**Background**

We build a 2U rack server with two processors, three banks of memory and up to three full-length PCIe cards. The fans stand in a row across the chassis, and much of their air escapes over the heat sinks. We need an air shroud behind the fans that sends the air through the sinks and the memory. The cards lie flat above it, and it must hold their free ends. Technicians lift it out to change memory or a processor.

**Goals**

- Carry off 400 W with a 15 K air rise, from 35 °C at the inlet. Some cool air must reach the cards.
- Hold each card against 15 N down, up or out of its riser. With all three loaded, no end sinks over 1 mm or rises over 1.5 mm.
- Free the cards and lift the shroud out without tools, with 20 N of finger force at most.
- Survive a 50 N knock on anything that sticks out.
- Weigh 400 g at most.

**Constraints**

Sizes are in mm: x from the chassis centre, y back from a line 1 mm behind the fan cage, z from the tops of two board stand-offs.

- Chassis sides: 428 apart, each with three notches 2.5 deep, floors at z 58, and guide slots below. Closed lid: z 66.
- Stand-offs: x −52 and 59, y 102; they may be used. The board is at z −14, its small parts reach z −2.
- Heat sinks: 78 wide, centred at x −97 and 102.5, y 75 to 145, top z 20.
- Memory: top z 19. The middle modules, x −8 to 46, reach y 165, with 5 mm gaps beside them. Connectors start at y 220.
- Cards: ends 98.4 wide, 1.57 thick, at y 99, underside z 44.3. Parts stand up to 14.5 high on either face; only 5 mm along end and edges is bare. Each card is pushed 8 sideways into its riser.
- Fan cables, 30 × 15, cross the front at x 4.
- UL 94 V-0.
- 100,000 a year at €4 each. The maker is a plastics moulder; its largest press closes with 350 t. Hand assembly: one minute.

**Design reasoning**

**Where the ceiling can go**

The air comes first. Carrying 400 W with a 15 K rise takes 400 / (1.15 × 1005 × 15) = 0.023 m³/s, or 23 l/s, and it has to pass between the fins of the sinks.

The heat sinks top out at z 20. Parts on the underside of a card can hang to 44.3 − 14.5 = 29.8. The ceiling over the sinks has to live in those 9.8 mm. I put a 2 mm deck at z 22 to 24, which leaves 2 mm over the sinks and 5.8 mm under the card parts.

A flat cover at the height of the front rail would be simpler. Its underside would be at z 62, which leaves 42 mm of open bypass over the sinks, and the cards would run into it. A cover that is low all the way fails at the other end: the inlet would be only 36 mm high above the board, against 70 mm under the front lip of a raised one. So the front is high, with its top at z 64, and the rear is low. Two raised roofs cover the inlets of the processor lanes as far as y 70. Between and beside them, ramps come down to the deck.

Four fins hang from this skin to z 0 and run to the rear as lane walls, at x −142, −52, 59 and 146. They clear the small board parts by 2 mm. Three angled fins widen the mouths: the left lane gathers air over 105 mm and narrows to 90, the right one over 126 mm and narrows to 87. Six openings, 8 × 7 mm in plan, in the centre ramp bleed cool air onto the cards.

The deck ends at y 148, just behind the sinks. The middle memory reaches y 165, so a tongue with a skirt on each side runs on over it to y 199, short of the connectors. The fan cables get a sunk channel in the rail, 18 mm deep and 36 mm wide at its floor.

**Three card ends on a wide span**

Three lugs on each end drop into the chassis notches. Over the lugs the shroud is 432 mm wide, which leaves 0.5 mm a side to the bottoms of the notches. Tapered ribs lead it in.

Hanging on the lugs alone, the deck would have to carry 45 N of cards near the middle of its span. I estimate 1.7 to 2.3 mm of sag, and the brief allows 1 mm. So I use the stand-offs. A pillar, 4.5 mm across at its foot, stands in each inner lane wall at y 102 and lands on one. The card supports are close by: two towers stand at x −67 and 73. The left tower serves a card on each side, the right tower one.

At its far edge each card lies in a guide wall with one ledge below and one finger above, 1.8 mm apart. Near the tower it lies on a second ledge. Finger and ledges stay within the card's bare margin. Brackets tie the towers and two of the ledges to the rear walls of the roofs, and a strip of deck behind the step is 0.5 mm thicker.

**A lock that lets the card roll in**

The tower side needs something that holds the card down and also stops it backing out of its riser. A screw fails the no-tools rule. A fixed hook can hold the card down, but the card must slide 8 mm past it into the riser, and nothing would then stop it sliding back.

I use a lock that slides upright in a T-groove of the tower. Raised 12 mm, its nose clears the unplugged card by 5.7 mm at the edge and by 12 mm above the ledge. Pressed down, the nose reaches 3.8 mm over the card, and its shoulder drops behind the card's edge to 1.5 mm below the card's underside.

A steel spring would be one more piece to buy and fit three times over, so the lock carries its own spring arm, 2.9 mm thick at the root. A 1.1 mm tooth on the arm snaps into a window in a keeper wall. Pinching a tab toward the pad over the stem frees it. The tab stops after 2.8 mm, so the strain is about 1.5 × 2.9 × 2.8 / 30² = 1.4 %, under the 2 % I allow. A separate tongue in the stem meets the top of the tower's window and keeps the lock captive.

**A mould that opens straight**

Skin and fins could be separate pieces, but that means another large tool and more labour. I mould the shroud in one piece. Its plan area is about 662 cm²; at 0.4 t/cm² that needs 265 t, inside the 350 t press. Two cavities would need 530 t. One is enough: 100,000 shots of 60 s take 1,670 hours.

The fingers and windows are undercuts in the middle of a wide deck. A slide or lifter for each would eat into the €4, so the core rises through the deck under them instead. The price is eight small holes, about 340 mm² in all, that leak air. Finger and ledge of each guide are staggered so that the steel can pass.

The fins taper by 0.55° a side, from 2.4 mm at the root to 1.2 mm at the tip. That calls for a PC-ABS that keeps V-0 at 1.2 mm. A grade rated only from 1.5 mm would need 2.7 mm roots under a 2 mm skin, with deeper sink marks.

The lock is the same PC-ABS, and one shape serves all three places. Its mould parts through the stem, with one side core for the slot in the tab. Four cavities make the 300,000 a year in 75,000 shots. No parts are bought.

Assembly is short. Mould the shroud and cool it flat, gauge its width and lugs, push each lock down its groove until the tongue snaps in, and work it against a dummy card. In the server the shroud is lowered first, then the cards go in, the locks are pressed and the lid is closed.

**Check against the brief**

- **Cooling, and air to the cards:** to be tested. Only close gaps seal the shroud, and the lane walls end 14 mm above the board, so some air can cross beneath them.
- **Card sinking, 1 mm:** to be tested; I estimate 0.25 mm on the stand-offs. Pillars and lugs are drawn to land together, so warp matters.
- **Card rising, 1.5 mm:** missed. Three cards push up with 45 N, the shroud weighs 3.5 N, and only the lid stops it, 66 − 64 = 2 mm higher. On top of that I estimate 0.75 mm free and up to 0.4 mm more at 15 N. The card is guided, not clamped. Before release the shroud must get a tool-free hold-down that leaves it at most 1.5 − 0.75 − 0.4 = 0.35 mm of lift, and be tested with it.
- **Holding the card in its riser:** the shoulder blocks the way out; to be tested at 15 N.
- **No tools:** met, though the cards must come out before the shroud.
- **Finger force, 20 N:** to be tested; I estimate 6 to 12 N.
- **50 N knock:** missed at the tips of the deep fins, which I expect to bear about 25 N. Before release these fins must get stiffening ribs, sized for 50 N and tested at it, which will cost some mass and room for air. How many, how deep and where they clear the memory and the board has still to be worked out. Towers, keepers and blades are to be tested.
- **Mass:** met, 355 g as drawn; the changes still to come may add 45 g at most in all.
- **Fit:** met as drawn, but not shown at the lugs when warm: from 23 to 50 °C the shroud outgrows a steel chassis by about 432 × 0.000058 × 27 = 0.7 mm, out of 1 mm. Whether the rest covers the tolerances has to be worked out. The gaps are 0.5 mm a side in the chassis notches, 1.5 mm over the sinks, 2.5 mm from deck to memory, 1.4 mm from skirt to the neighbouring modules and 2 mm to the lid.
- **V-0:** to be tested. The fin tips suit the grade. The two locating ribs on the right end taper over 56 mm; with a 2 mm root their feet would thin to 0.9 mm, 0.3 mm too little. Their roots are therefore 2.3 mm, which leaves 2.3 − 2 × 56 × tan 0.55° = 1.2 mm. Both ribs are still to be tried in the chassis guide slots.
- **Press:** met by the 265 t estimate. **One minute of assembly:** to be tested.
- **€4:** not costed. One large moulding without slides, one lock shape and no bought parts serve it.

Two weak spots remain. A hand leaning on the roofs with 100 N may push the front rail down by about 13 mm, and the fins clear the board's small parts by only 2 mm. The rail must therefore get a stiffer section or a rest, still to be worked out. A fully raised lock stops the lid from closing, but one left less than 4.7 mm up does not, and its card may then come loose. Before release the server's service label, which is its maker's own and no part of this model, must tell technicians to press every lock until it snaps in. Three changes to the shroud due before release are not in the model yet: the stiffening ribs on the deep fins, the hold-down and the firmer front rail.

design.py (build123d, millimetres) builds the pieces and their assembly, and ends with product, the parts list, where each made piece names the folder of its shop programs. Its other words: bodies: what moves as one, the first standing still; joints: a tree, each at 0 in the pose drawn; after: joints that move first; holds_by: the pair that keeps a setting, or hand, or load; stops: copies that meet at the end of a range; order: each copy with the way it comes from, and how far; show: about six seconds of the product at work; part_of: the larger machine; limbs: a latch, tab or flap that bends as part of its piece; yearly: how many are made in a year; spec: the ratings, loads, sizes and flows of such a product; tools: tool points with their payload.

FILE: design.py
"""Air shroud for a 2U two-processor server, with three press-down locks for full-length PCIe cards."""
from math import radians, tan

from build123d import *


HALF, DEPTH, TOP, DECK = 213, 148, 64, 24
WALL, FIN, RIB = 2, 2.4, 2  # fins and ribs at their roots
DRAFT, ROOF_DRAFT, SHUT = 0.55, 1, 3  # SHUT: where steel shuts on steel
FAR, CORE_TIP = 300, 1.8  # CORE_TIP: the steel that pierces a tower or a keeper

# Front rail, roofs, ramps and cable channel
RAIL, LIP, EDGE_R, CORNER = 23, 8, 1, (2.5, 6)
ROOFS, ROOF_REAR, EAR = ((-141, -52), (57.5, 145)), 70, (11, 7)
CENTRE_FOOT, END_FOOT = 63, 78  # where the ramps reach the deck
CHANNEL, CHANNEL_FLOOR = (-15, 23), 46
BRIDGE = (35, 41)  # y and lower edge of a rib that carries the rail's load under the channel, above the vents
CHORD = (0.5, 95)  # behind the step the deck is so much thicker, as far back as this
VENT, VENT_AT, VENT_PITCH, VENTS = (8, 7), (2, 50), 15, 6
CROSS_RIB, POCKET_RIBS = 38, (-160, 168)

# Deck and tongue
LABELS, LABEL_DEPTH = ((-165, -97, 82, 122), (-19, 34, 78, 121), (-3, 33, 156, 166)), 0.4
TONGUE, TONGUE_REAR, TONGUE_R = (-12, 50), 199, 3
SKIRT, DEEP_SKIRT = 14, 172  # its right side is at full depth as far back as DEEP_SKIRT
TONGUE_RIBS = ((-10.5, CENTRE_FOOT), (48.5, 106))  # x, front end: the skirt's sides run on under the deck, between the memory modules
TONGUE_HOLES = ((16, 181, 4.5), (15, 152, 2))  # x, y, diameter

# Ends: lugs, pegs and tapered ribs seat in the maker's own chassis sides
RIMS = (-203, 208)  # inner edges
LUG, LUG_DROP, PEG_DROP = 3, 6, 10
LEFT_LUGS, RIGHT_LUGS = ((46, 63), (82, 109), (135, 146)), ((20, 36), (50, 67), (98, 115))
RIGHT_RIBS, PEGS = (66, 114), (23, 83, 129)
RIGHT_RIB = 2.3  # at the root: these ribs run down to END_BOTTOM, and keep 1.2 at their feet
LEFT_RIBS = (54, 85, 106, 121)
END_BOTTOM, END_STEP = 7, (9, 33)  # the right wall's lower edge, and its front step
LEFT_END, LEFT_ARM, NOTCH_R = 126, 7, 3  # behind the left wall only its rim runs on
ARM_RIB = -210  # under that rim
APRON, APRON_BOTTOM, APRON_CHAMFER = -209, 40, (11, 4)

# Fins
OUTER_FIN, OUTER_BOTTOM, TIP_R = -190, 11, 2
LANE_WALLS = ((-142, -1), (-52, 18), (59, 16), (146, 26))  # x, front edge
FUNNELS = ((-37, 1, 21, 0), (37, 1, 20, 3), (163, 1, 29, 0))  # mouth x and y, the y where each meets its lane wall, lower edge
BEADS, BEAD = ((LANE_WALLS[0][0], 17), (LANE_WALLS[0][0], 30), (LANE_WALLS[2][0], 28)), 4.5
PILLAR = 5  # in the lane wall beside each tower; it lands on a stand-off of the system board, the maker's own

# Card guides. PCIe full-length card: 111.15 high over its contacts, 98.4 at its free end, board 1.57, slots 20.32 apart.
# The card is rolled in under the raised lock, pushed sideways into its riser and the guide, and locked.
CARD, CARD_END, CARD_PLAY, CARD_SLOT, CARD_PITCH = 111.15, 98.4, 0.4, 1.8, 20.32
CARD_LOAD = 15  # N at a card's free end, in a jolt
BARE, LOCK_GRIP, LEAD_IN = 5, 4, 1  # all that holds a card lies in the bare strip along its end and its edges
GUIDE_Y, GUIDE_RIB_PITCH, GUIDE_END = 96, 9, 108
FENCE_Y, FINGER_Y, GUIDE_LEDGE_Y = 92, 101, 106  # finger and ledge are staggered
BUTTRESS = (8, 5, 4)  # foot, shoulder, chamfer
LEFT_BLADE, RIGHT_BLADE, BLADE_NOTCH, BLADE_RIBS = 126, 129, 8, (132.5, 141)
LONE_BLADE = 3.2  # the left one has no ribs

# Towers and locks, about a tower's centre: x toward the card, y toward the lock's tab
TOWERS, TOWER_Y, TOWER_TOP = (-67, 73), 102, 56.5
TOWER_X, POST_Y, POST, MOUTH_Y = 5.6, 10, 2.2, 5.3
WINDOW_Y, WINDOW_TOP = 5.4, 54
LOCKS = ((TOWERS[0], 1), (TOWERS[1], 1), (TOWERS[0], -1))  # tower, the card's side
HEAD_X, HEAD_Y, HEAD_Z, HEAD_R = (0.6, 13), (-8.5, 25), (58, 61.3), (1.5, 3)
TAB_Y, PINCH = 8.2, 2.8  # the slotted tab begins at TAB_Y, and stops on the pad after PINCH
SLOT, SLOT_END = 3.8, 21.5
STROKE, PLAY, STEM_PLAY, LATCH_PLAY = 12, 0.25, 0.15, 0.2
RAISED = (0, STROKE, 0)
GROOVE, LOCK_X, NOSE = 2.4, 10, 2.8  # the lock's stem runs in a T-groove; its rib stays clear of an unplugged card's edge
ARM_Y, ARM, NECK = 16, (2.9, 2.5), 3.8  # the spring arm under the tab: outer face, thickness at root, top and neck
BAR, HEEL_CORE = 5.5, (3, 2)  # the bar that carries the arm round the tower's lip: its height, and the core in its heel
CATCH, TOOTH, TOOTH_WIDTH, TOOTH_PLAY, LAND = 51, 1.1, 3.6, 0.4, 1  # the arm's tooth snaps into a window of the keeper, under CATCH
TOOTH_RELIEF = 0.4  # the tooth rises as the arm bends back, so its shoulder falls toward its tip
KEEPER_X = (11, 9)  # at its foot and its top
STOP_Y, STOP, STOP_TOOTH, STOP_ROOT, STOP_TIP = (-5.1, -2.4), 1.8, 1.4, 2.5, 1.5  # a tongue in the stem snaps into the tower's window
NOSE_DROP = 1.5  # the nose drops behind the card's edge, past the ledge's top
LEDGE_FOOT, GUSSET = 5, 8  # a ledge spreads to both sides and to the front
BRACKET = (56, 4)  # behind the roofs, out to the towers and ledges: top at the roof, height at the tip
RELEASE, FITTING = 4.8, 4.8  # degrees: the arm at the end of its pinch, the tongue as the lock is first pushed in

ROOT, LEDGE = TOP - WALL / 2, DECK + CARD_PITCH
SPAN = TOWER_X + CARD_PLAY + CARD + FIN / 2
GUIDES = ((TOWERS[0] - SPAN, 1, LEDGE + 6), (TOWERS[0] + SPAN, -1, TOP), (TOWERS[1] + SPAN, -1, TOP))  # x, the card's side, top of the finger
EDGE = TOWER_X + CARD - CARD_END + CARD_PLAY / 2  # the nose's shoulder, behind a seated card's edge
REACH, STEM_X, BAR_X, BAR_TOP = EDGE + LOCK_GRIP, (POST + GROOVE) / 2, TOWER_X + PLAY, DECK + BAR
LEDGES = [x + side * (EDGE + LOCK_GRIP / 2) for x, side in LOCKS]
KEEPER_Y, KEEPER_TOP, STOP_AT = ARM_Y + PLAY + POST / 2, HEAD_Z[0] - LATCH_PLAY, WINDOW_TOP - STROKE - LATCH_PLAY / 2


def lean(height, angle=DRAFT):
    return height * tan(radians(angle))


def level(z):
    return Plane.XY.offset(z)


def along(x):
    return Plane.YZ.offset(x)


def across(y):
    return Plane.XZ.offset(-y)


def panel(u0, u1, v0, v1):
    return [(u0, v0), (u1, v0), (u1, v1), (u0, v1)]


def prism(plane, outline, reach, taper=DRAFT, inset=0, corner=0):
    """An outline drawn out of its plane, narrowing by the taper."""
    way = plane.z_dir * (1 if reach > 0 else -1)
    with BuildPart() as part:
        with BuildSketch(plane) as sketch:
            Polygon(*outline, align=None)
            if inset:
                offset(amount=-inset, kind=Kind.INTERSECTION)
            if corner:
                fillet(sketch.vertices(), corner)
        extrude(amount=abs(reach), dir=way)
        if taper:
            draft([f for f in part.faces() if abs(f.normal_at().dot(way)) < 1e-6], Plane(plane.origin, z_dir=way), taper)
    return part.part


def web(plane, outline, thickness, root, corner=0):
    """An upright wall, thickest at the height root; corner rounds the ends of its free edge."""
    rises = min(z for _, z in outline) >= root
    with BuildPart() as part:
        with BuildSketch(plane):
            Polygon(*outline, align=None)
        extrude(amount=thickness / 2, both=True)
        draft([f for f in part.faces() if abs(f.normal_at().Z) < 1e-6], Plane((0, 0, root), z_dir=(0, 0, 1 if rises else -1)), DRAFT)
        if corner:
            fillet(part.edges().group_by(Axis.Z)[-1 if rises else 0].sort_by(SortBy.LENGTH)[:2], corner)
    return part.part


def at_lock(x, side):
    return Location((x, TOWER_Y, 0), (0, 0, 0 if side > 0 else 180))


def relief(inset=0):
    """All that lies under the top skin, inset from its outer face and running on past the shroud's edges."""
    with BuildPart() as part:
        add(prism(level(DECK - inset), panel(-FAR, FAR, -FAR, FAR), -FAR, 0))
        bays = (-FAR, ROOFS[0][0] + inset + 0.5, ROOFS[1][1] - inset - 0.5, FAR)
        for x0, x1, foot in zip(bays, bays[1:], (END_FOOT, CENTRE_FOOT, END_FOOT)):
            ramp = [(-FAR, 0), (RAIL + (foot - RAIL) * TOP / (TOP - DECK), 0), (RAIL, TOP), (-FAR, TOP)]
            add(prism(along(x0), ramp, x1 - x0, 0, inset))
        for x0, x1 in ROOFS:
            tip = ROOF_REAR + EAR[1]
            roof = [(x0, 0), (x1, 0), (x1, tip), (x1 - EAR[0], ROOF_REAR), (x0 + EAR[0], ROOF_REAR), (x0, tip)]
            add(prism(level(TOP - inset), roof, -TOP, -ROOF_DRAFT, inset))
        for side, rim in zip((-1, 1), RIMS):
            rear = DEPTH + 2 * inset - 1
            end = [(0, 0), (rear + lean(DECK, SHUT), 0), (rear - lean(TOP - DECK, SHUT), TOP - inset), (0, TOP - inset)]
            add(web(along(side * FAR), end, 2 * (FAR - abs(rim) - inset + lean(TOP)), 0))
        add(prism(level(TOP + 1), panel(*CHANNEL, -2 * FAR, CENTRE_FOOT), CHANNEL_FLOOR - inset - TOP - 1, SHUT, -inset), mode=Mode.SUBTRACT)
    return part.part


def plan():
    """The shroud's outline, drafted from the top edge down."""
    left = [p for y0, y1 in LEFT_LUGS for p in panel(-HALF, -HALF - LUG, y0, y1)]
    right = [p for y0, y1 in RIGHT_LUGS for p in panel(HALF, HALF + LUG, y0, y1)]
    rear = [(HALF, DEPTH), (TONGUE[1], DEPTH), (TONGUE[1], TONGUE_REAR), (TONGUE[0], TONGUE_REAR), (TONGUE[0], DEPTH), (-HALF, DEPTH)]
    corner = [(HALF - CORNER[0], 0), (HALF - CORNER[0], CORNER[1]), (HALF, CORNER[1])]
    front = [(-x, y) for x, y in corner[::-1]] + corner
    with BuildPart() as part:
        add(prism(level(TOP + 1), front + right + rear + left[::-1], -TOP - 2))
        uprights = part.edges().filter_by_position(Axis.Z, 0, TOP)
        fillet(uprights.filter_by_position(Axis.Y, DEPTH - 1, FAR).filter_by_position(Axis.X, TONGUE[0] - 1, TONGUE[1] + 1), TONGUE_R)
    return part.part


def fins():
    """The walls of the two processor lanes with their funnels, beads and pillars, what stiffens the skin between them, and the outer fin."""
    first, *inner, last = (x for x, _ in LANE_WALLS)
    with BuildPart() as part:
        for x, y in LANE_WALLS:
            add(web(along(x), panel(y, DEPTH - WALL, 0, ROOT), FIN, ROOT, TIP_R))
        for (x0, y0, y1, bottom), (x1, _) in zip(FUNNELS, LANE_WALLS[1:]):
            run = Vector(x1 - x0, y1 - y0)
            add(web(Plane((x0, y0, 0), x_dir=run, z_dir=run.cross(Vector(0, 0, 1))), panel(0, run.length, bottom, ROOT), FIN, ROOT))
        for x, y in BEADS:
            add(web(across(y), panel(x - BEAD / 2, x + BEAD / 2, 0, ROOT), FIN, ROOT))
        for x in inner:
            add(web(across(TOWER_Y), panel(x - PILLAR / 2, x + PILLAR / 2, 0, DECK), RIB, DECK))
        add(web(across(BRIDGE[0]), panel(*inner, BRIDGE[1], ROOT), RIB, ROOT))
        for sides, front in ((inner, CENTRE_FOOT - WALL / 2), ((first, last), ROOF_REAR + EAR[1] + 1)):
            add(prism(level(DECK - WALL / 2), panel(*sides, front, CHORD[1]), -WALL / 2 - CHORD[0], 0))
        add(web(along(OUTER_FIN), panel(-1, DEPTH - WALL, OUTER_BOTTOM, ROOT), FIN, ROOT, TIP_R))
    return part.part


def outer_walls():
    """Front lip, apron, and the end walls with their lugs, ribs and pegs. What stands on the outline is drawn double and trimmed by it."""
    left, right = RIMS[0] - WALL / 2, RIMS[1] + WALL / 2
    (step, low), (run, rise) = END_STEP, APRON_CHAMFER
    apron = [(APRON, APRON_BOTTOM), (OUTER_FIN - run, APRON_BOTTOM), (OUTER_FIN, APRON_BOTTOM + rise), (OUTER_FIN, ROOT), (APRON, ROOT)]
    right_wall = [(-1, low), (step, low), (step, END_BOTTOM), (DEPTH + 1, END_BOTTOM), (DEPTH + 1, ROOT), (-1, ROOT)]
    peg = [(right, TOP - PEG_DROP - LUG), (HALF + LUG / 2, TOP - PEG_DROP), (HALF + LUG / 2, ROOT), (right, ROOT)]
    with BuildPart() as part:
        add(web(across(0), panel(-HALF - 1, HALF + 1, TOP - LIP, ROOT), 2 * WALL, ROOT))
        add(web(across(0), apron, 2 * WALL, ROOT))
        add(web(along(left), panel(-1, END_FOOT, APRON_BOTTOM, ROOT), FIN, ROOT))
        add(web(along(right), right_wall, FIN, ROOT, TIP_R))
        add([web(across(y), peg, RIB, ROOT) for y in PEGS])
        add(web(along(ARM_RIB), panel(LEFT_RIBS[-2], DEPTH - WALL, TOP - LEFT_ARM, ROOT), RIB, ROOT))
        for side, x, lugs, ribs, thickness, bottom in ((-1, left, LEFT_LUGS, LEFT_RIBS, RIB, APRON_BOTTOM), (1, right, RIGHT_LUGS, RIGHT_RIBS, RIGHT_RIB, END_BOTTOM)):
            tip = side * (HALF + LUG)
            rib = [(x, bottom), (x + side * FIN / 2, bottom), (tip - side, TOP - LUG_DROP), (tip - side, ROOT), (x, ROOT)]
            add([web(along(tip), panel(y0 - 1, y1 + 1, TOP - LUG_DROP, ROOT), 2 * WALL, ROOT) for y0, y1 in lugs])
            add([web(across(y), rib, thickness, ROOT) for y in ribs])
    return part.part


def skirt():
    """Along both sides of the tongue, and open at the rear for the air."""
    (x0, x1), rear = TONGUE, TONGUE_REAR
    with BuildPart() as part:
        add(prism(level(DECK), panel(x0, x1, DEPTH, rear + 1), -SKIRT))
        add(prism(level(DECK), panel(x0 + FIN, x1 - FIN, DEPTH - 1, FAR), -SKIRT, -DRAFT), mode=Mode.SUBTRACT)
        add(web(along(x1 - FIN / 2), panel(DEPTH, DEEP_SKIRT, 0, DECK), FIN, DECK))
        add([web(along(x), panel(y, DEPTH + WALL, DECK - SKIRT, DECK), RIB, DECK) for x, y in TONGUE_RIBS])
    return part.part


def room():
    """The air space under the skin, with all that hangs from the skin left standing in it."""
    with BuildPart() as part:
        add(relief(WALL))
        for hanging in (fins(), outer_walls(), skirt()):
            add(hanging, mode=Mode.SUBTRACT)
    return part.part


def buttress(x, y):
    foot, shoulder, chamfer = BUTTRESS
    way = 1 if x > 0 else -1
    return web(across(y), [(x, DECK), (x + way * foot, DECK), (x + way * shoulder, TOP - chamfer), (x + way, TOP), (x, TOP)], RIB, DECK)


def guide(x, side, top):
    """A wall with a ledge under the card's edge and a finger over it."""
    tip, over = x + side * (FIN / 2 + BARE), LEDGE + CARD_SLOT
    ledge = [(x, DECK), (tip, DECK), (tip, LEDGE - LEAD_IN), (tip - side * LEAD_IN, LEDGE), (x, LEDGE)]
    with BuildPart() as part:
        add(web(along(x), panel(RAIL - 1, GUIDE_END, DECK, TOP), FIN, DECK))
        add([buttress(x, GUIDE_Y + k * GUIDE_RIB_PITCH) for k in (-1, 0, 1)])
        add(web(across(GUIDE_LEDGE_Y), ledge, RIB, DECK))
        add(web(across(FINGER_Y), panel(x, tip, over, top), WALL, over))
        if top == TOP:
            add(web(across(FENCE_Y), panel(x, tip, DECK, TOP), RIB, DECK))
    return part.part


def tower():
    """An upright with a T-groove for a lock in each side."""
    web_x, lip_x, post_y = POST / 2, POST / 2 + GROOVE, POST_Y - POST
    quarter = [(web_x, post_y), (lip_x, post_y), (lip_x, MOUTH_Y), (TOWER_X, MOUTH_Y), (TOWER_X, POST_Y)]
    half = quarter + [(-x, y) for x, y in quarter[::-1]]
    return prism(level(DECK), half + [(-x, -y) for x, y in half], TOWER_TOP - DECK)


def keeper():
    """The wall that a lock's tooth snaps into and its tab bears on, tied to the tower; and the ledge under the card's end."""
    wall = [(-POST / 2, DECK), (KEEPER_X[0], DECK), (KEEPER_X[1], KEEPER_TOP), (-POST / 2, KEEPER_TOP)]
    inner = EDGE + CARD_PLAY / 2
    ledge = [(inner - LEDGE_FOOT, DECK), (REACH + LEDGE_FOOT, DECK), (REACH, LEDGE), (inner, LEDGE), (inner, LEDGE - 2 * NOSE_DROP)]
    with BuildPart() as part:
        add(web(across(KEEPER_Y), wall, POST, DECK))
        add(web(along(0), panel(POST_Y - 1, KEEPER_Y, DECK, TOWER_TOP), POST, DECK))
        add(web(across(0), ledge, RIB, DECK))
    return part.part


def bracket(x):
    """Ties what stands over a processor lane to the roof's rear wall."""
    top, tip = BRACKET
    return web(along(x), [(ROOF_REAR - 1, DECK), (TOWER_Y, DECK), (TOWER_Y, DECK + tip), (ROOF_REAR - 1, top)], RIB, DECK)


def gusset(x):
    """Props a ledge from the front, beyond the card's end."""
    return web(along(x), [(TOWER_Y - GUSSET, DECK), (TOWER_Y, DECK), (TOWER_Y, LEDGE - LEAD_IN), (TOWER_Y - RIB, LEDGE - LEAD_IN)], RIB, DECK)


def shut_offs():
    """Openings that run up through the deck, under every overhang, so that the mould needs no slide."""
    def opening(top, *sides):
        return prism(level(top), panel(*sides), DECK - WALL - CHORD[0] - top, -SHUT)

    def under_finger(x, side):
        tip, over = x + side * (FIN / 2 + BARE), LEDGE + CARD_SLOT
        lead_in = [(x, over), (tip - side * LEAD_IN, over), (tip + side * LEAD_IN, over + 2 * LEAD_IN), (x, over + 2 * LEAD_IN)]
        blade = opening(over + LEAD_IN, x + side * (FIN / 2 - PLAY), tip + side * PLAY, FINGER_Y - WALL / 2, FINGER_Y + WALL / 2)
        wall = web(along(x), panel(0, DEPTH, 0, TOP), WALL, TOP)  # along the wall the steel leans by the draft only
        return blade - prism(across(FAR), lead_in, FAR, 0) - wall

    fingers = [under_finger(x, side) for x, side, _ in GUIDES]
    windows = [Pos(x, TOWER_Y) * opening(WINDOW_TOP, -CORE_TIP / 2, CORE_TIP / 2, -WINDOW_Y, WINDOW_Y) for x in TOWERS]
    catch = opening(CATCH, STEM_X - TOOTH_PLAY, STEM_X + TOOTH_WIDTH + TOOTH_PLAY, KEEPER_Y - CORE_TIP / 2, KEEPER_Y + CORE_TIP / 2)
    under_arm = opening(TOP - LEFT_ARM, -FAR, RIMS[0] + PLAY, LEFT_END, DEPTH - 1)
    under_arm = under_arm.fillet(NOTCH_R, [under_arm.edges().group_by(Axis.Z)[-1].sort_by(Axis.Y)[0]])
    return [*fingers, *windows, *(at_lock(*lock) * catch for lock in LOCKS), under_arm]


def make_shroud():
    (left, _, _), (centre, _, _), (right, _, _) = GUIDES
    with BuildPart() as shroud:
        add(relief())
        add(plan(), mode=Mode.INTERSECT)
        fillet(shroud.edges().group_by(Axis.Z)[-1].group_by(Axis.Y)[0], EDGE_R)
        # Ribbed pockets
        for x0, x1 in ((RIMS[0], ROOFS[0][0]), (centre + 1, ROOFS[1][0]), (ROOFS[1][1], RIMS[1])):
            add(web(across(CROSS_RIB), panel(x0 - 1, x1 + 1, DECK, TOP), RIB, DECK))
        add([web(along(x), [(RAIL - 1, DECK), (END_FOOT + 2 * WALL, DECK), (CROSS_RIB, TOP), (RAIL - 1, TOP)], RIB, DECK) for x in POCKET_RIBS])
        # Card guides, and the blades that run on from the outer two
        add([guide(*g) for g in GUIDES])
        lone = along(left - (LONE_BLADE - FIN) / 2)
        add(web(lone, panel(GUIDE_Y + GUIDE_RIB_PITCH, LEFT_BLADE + 2 * WALL, DECK, TOP - BLADE_NOTCH), LONE_BLADE, DECK))
        add(web(lone, panel(LEFT_BLADE, DEPTH - 0.5, DECK, TOP), LONE_BLADE, DECK, TIP_R))
        add(web(along(right), panel(RIGHT_BLADE, DEPTH - 0.5, DECK, TOP), FIN, DECK, TIP_R))
        add([buttress(right, y) for y in BLADE_RIBS])
        add([Pos(x, TOWER_Y) * tower() for x in TOWERS])
        add([at_lock(*lock) * keeper() for lock in LOCKS])
        add([bracket(x) for x in (*TOWERS, *LEDGES[1:])] + [gusset(x) for x in LEDGES])
        add(room(), mode=Mode.SUBTRACT)
        add(shut_offs(), mode=Mode.SUBTRACT)
        # Openings that bleed air onto the cards, holes in the tongue, label fields
        with BuildSketch():
            with Locations(VENT_AT), GridLocations(VENT_PITCH, 0, VENTS, 1):
                RectangleRounded(*VENT, EDGE_R)
            for x, y, d in TONGUE_HOLES:
                with Locations((x, y)):
                    Circle(d / 2)
        extrude(amount=TOP, mode=Mode.SUBTRACT)
        add([prism(level(DECK), panel(*field), -LABEL_DEPTH, 0) for field in LABELS], mode=Mode.SUBTRACT)
    return shroud.part


def head_slot():
    """The slot in a lock's tab, as the side core leaves it."""
    with BuildPart() as part:
        with BuildSketch(level(HEAD_Z[0])):
            with Locations((sum(HEAD_X) / 2, SLOT_END - SLOT / 2)):
                Circle(SLOT / 2)
                Rectangle(SLOT, SLOT_END - SLOT / 2 - TAB_Y + 1, align=(Align.CENTER, Align.MAX))
        extrude(amount=FAR)
    return part.part


def heel_core():
    (width, height), middle = HEEL_CORE, DECK + BAR / 2
    return prism(along(0), panel(0, width, middle - height / 2, middle + height / 2), BAR_X + 1, ROOF_DRAFT, corner=0.5)


def slab(outline, x0, x1, taper=DRAFT):
    """A lock's outline, drawn both ways from its mould's parting."""
    return [prism(along(STEM_X), outline, x - STEM_X, taper) for x in (x0, x1)]

def nose():
    """The rib of a lock's stem. It reaches over the card's edge, and drops a shoulder behind it."""
    foot, drop = LEDGE + CARD_SLOT, LEDGE - NOSE_DROP
    outline = [(0, DECK), (LOCK_X, DECK), (LOCK_X, drop - LOCK_GRIP), (LOCK_X + LOCK_GRIP, drop), (EDGE - LEAD_IN, drop), (EDGE, drop + LEAD_IN), (EDGE, foot),
               (REACH, foot), (REACH, foot + LOCK_GRIP), (HEAD_X[1], HEAD_Z[0]), (0, HEAD_Z[1])]
    with BuildPart() as part:
        add(prism(along(STEM_X), panel(-NOSE / 2, NOSE / 2, 0, TOP), REACH))
        add(prism(across(NOSE), outline, 2 * NOSE, 0), mode=Mode.INTERSECT)
    return part.part

def spring_arm():
    """It stands on its root, so a card that lifts the lock bends it into the keeper. Raised, the lock rests on the tooth's ramp."""
    low, root = HEAD_Z[0], ARM_Y - ARM[0]
    arm = [(ARM_Y, DECK), (ARM_Y, low + 1), (ARM_Y - NECK, low + 1), (ARM_Y - NECK, low - 1), (ARM_Y - ARM[1], low - NECK),
           (root, BAR_TOP + EDGE_R), (root - EDGE_R, BAR_TOP), (root - EDGE_R, DECK)]
    face, shoulder, rest = KEEPER_Y - POST / 2 + lean(KEEPER_TOP - DECK), CATCH - LATCH_PLAY, KEEPER_TOP - STROKE
    tip = shoulder - TOOTH_RELIEF
    tooth = [(ARM_Y - 1, shoulder), (face, shoulder), (face + TOOTH, tip), (face + TOOTH, tip - LAND), (face, rest), (ARM_Y - 1, rest - NECK)]
    with BuildPart() as part:
        add(slab(arm, POST / 2 + PLAY, LOCK_X))
        add(prism(along(STEM_X), tooth, TOOTH_WIDTH))
        add(prism(along(BAR_X), panel(0, ARM_Y - 1, DECK, BAR_TOP), LOCK_X - BAR_X))
        add(prism(along(STEM_X), panel(0, MOUTH_Y - STEM_PLAY, DECK, BAR_TOP), BAR_X + 1 - STEM_X, 0))
    return part.part


def stop_tongue():
    """Its tooth meets the top of the tower's window at the end of the stroke, whatever the tab does."""
    back, tip = POST / 2 + STEM_PLAY, STOP_AT + STOP_TIP
    outline = [(back, DECK + 1), (back + STOP, DECK + 1), (back + STOP, tip), (back, tip), (back, STOP_AT),
               (back - STOP_TOOTH, STOP_AT), (back - STOP_TOOTH, STOP_AT - LAND), (back, STOP_AT - LAND - 2 * STOP_TOOTH)]
    return prism(across(STOP_Y[1]), outline, STOP_Y[1] - STOP_Y[0], 0)


def make_card_lock():
    """Drawn pressed down, about its tower's centre. The pad closes it; pushing the tab toward the pad frees it, and the same grip lifts it."""
    grown = lean(HEAD_Z[0] - DECK) - STEM_PLAY
    stem_x, stem_y = GROOVE / 2 + grown, POST_Y - POST + grown
    with BuildPart() as lock:
        add(slab(panel(*HEAD_Y, *HEAD_Z), *HEAD_X))
        for side, radius in zip((0, -1), HEAD_R):
            fillet(lock.edges().group_by(Axis.X)[side].sort_by(SortBy.LENGTH)[:2], radius)
        add(prism(level(HEAD_Z[0] + 1), panel(STEM_X - stem_x, STEM_X + stem_x, -stem_y, stem_y), DECK - HEAD_Z[0] - 1))
        # Gap between pad and tab, room for the tongue, and the notch through which the mould reaches the bar
        add(slab(panel(TAB_Y - PINCH, TAB_Y, TOWER_TOP, TOP), -REACH, REACH, -DRAFT), mode=Mode.SUBTRACT)
        add(prism(along(0), panel(STOP_Y[0] - 1, -NOSE / 2, DECK + STOP_ROOT, STOP_AT + STOP_TIP + 1), TOWER_X, 0), mode=Mode.SUBTRACT)
        add(prism(along(0), panel(MOUTH_Y - STEM_PLAY, POST_Y, DECK, BAR_TOP + 1), TOWER_X, 0), mode=Mode.SUBTRACT)
        add([nose(), spring_arm(), stop_tongue()])
        add([head_slot(), heel_core()], mode=Mode.SUBTRACT)
    return lock.part


if __name__ == "__main__":
    shroud, card_lock = make_shroud(), make_card_lock()
    assembly = Compound(children=[
        Location() * shroud,  # Shroud-1
        at_lock(*LOCKS[0]) * card_lock,  # Card lock-1
        Pos(0, 0, RAISED[1]) * at_lock(*LOCKS[1]) * card_lock,  # Card lock-2
        at_lock(*LOCKS[2]) * card_lock,  # Card lock-3
    ])

NUMBERED = [(n, *lock, up) for n, (lock, up) in enumerate(zip(LOCKS, RAISED), 1)]
product = {
    "name": "Server CPU air shroud",
    "yearly": 100000,
    "part_of": "2U rack server",
    "pieces": {  # a grade that keeps V0 down to the 1.2 of the fins' tips
        "Shroud": {"folder": "shroud", "material": "PC-ABS V0", "finish": "black plastic"},
        "Card lock": {"folder": "card_lock", "material": "PC-ABS V0", "finish": "black plastic"},
    },
    "bodies": {"shroud": ["Shroud-1"], **{f"lock {n}": [f"Card lock-{n}"] for n, *_ in NUMBERED}},
    "limbs": [{"name": f"tab {n}", "of": f"Card lock-{n}", "at": [x + side * TOWER_X, TOWER_Y + side * (ARM_Y - ARM[0] / 2), DECK + BAR / 2 + up], "axis": [side, 0, 0],
               "range": [0, RELEASE], "box": [[0, TAB_Y - 0.1, BAR_TOP + EDGE_R], [HEAD_X[1] + 1, HEAD_Y[1] + 1, TOP]]} for n, x, side, up in NUMBERED]
    + [{"name": f"tongue {n}", "of": f"Card lock-{n}", "at": [x + side * STEM_X, TOWER_Y + side * sum(STOP_Y) / 2, DECK + STOP_ROOT + up], "axis": [0, side, 0],
        "range": [0, FITTING], "box": [[-1, STOP_Y[0] - 0.5, DECK + STOP_ROOT], [TOWER_X, STOP_Y[1] + 0.5, STOP_AT + STOP_TIP + 0.5]]} for n, x, side, up in NUMBERED],
    "joints": [{"name": f"lift {n}", "type": "slide", "on": "shroud", "moves": f"lock {n}", "at": [x + side * STEM_X, TOWER_Y, CATCH], "axis": [0, 0, 1],
                "range": [-up, STROKE - up], "after": {f"tab {n}": RELEASE}, "holds_by": [f"tab {n}", "Shroud-1"]} for n, x, side, up in NUMBERED],
    "stops": [{"joint": f"lift {n}", "at": end, "between": [met, "Shroud-1"]} for n, _, _, up in NUMBERED for end, met in ((-up, f"Card lock-{n}"), (STROKE - up, f"tongue {n}"))],
    "spec": {
        "size": [2 * (HALF + LUG), TONGUE_REAR, HEAD_Z[1] + STROKE], "grams": 355,
        "mates": [["Card lock-1", "guide for a full-length PCIe card's end"]],
        "swap": {"pull": [0, 0, 1], "grip": "Shroud-1", "tools": False},  # no latch: the server's lid keeps it in, and the cards come out first
        "air": {"in": [0, -1, 0], "watts": 400, "rise": 15},
        "loads": [{"on": "Shroud-1", "newtons": CARD_LOAD, "way": [0, 0, -1], "at": [x, TOWER_Y, LEDGE]} for x in LEDGES]
        + [{"on": "Card lock-1", "newtons": CARD_LOAD, "way": [0, 0, 1], "at": [LEDGES[0], TOWER_Y, LEDGE + CARD_SLOT]},
           {"on": "Card lock-3", "newtons": CARD_LOAD, "way": [1, 0, 0], "at": [TOWERS[0] - EDGE, TOWER_Y, LEDGE + CARD_SLOT / 2]}],
    },
    "order": [{"put": ["Shroud-1"]}, *({"put": [f"Card lock-{n}"], "from": [0, 0, 1], "travel": 40} for n, *_ in NUMBERED)],
    "show": [
        {"move": {"tab 2": RELEASE}, "seconds": 0.3},
        {"move": {"lift 2": -STROKE}, "seconds": 0.9},
        {"move": {"tab 2": 0}, "seconds": 0.3},
        {"move": {"tab 1": RELEASE, "tab 2": RELEASE, "tab 3": RELEASE}, "seconds": 0.6},
        {"move": {"lift 1": STROKE, "lift 2": 0, "lift 3": STROKE}, "seconds": 1.4},
        {"move": {"tab 1": 0, "tab 2": 0, "tab 3": 0}, "seconds": 0.6},
        {"move": {"tab 1": RELEASE, "tab 3": RELEASE}, "seconds": 0.4},
        {"move": {"lift 1": 0, "lift 3": 0}, "seconds": 1.2},
        {"move": {"tab 1": 0, "tab 3": 0}, "seconds": 0.3},
    ],
}
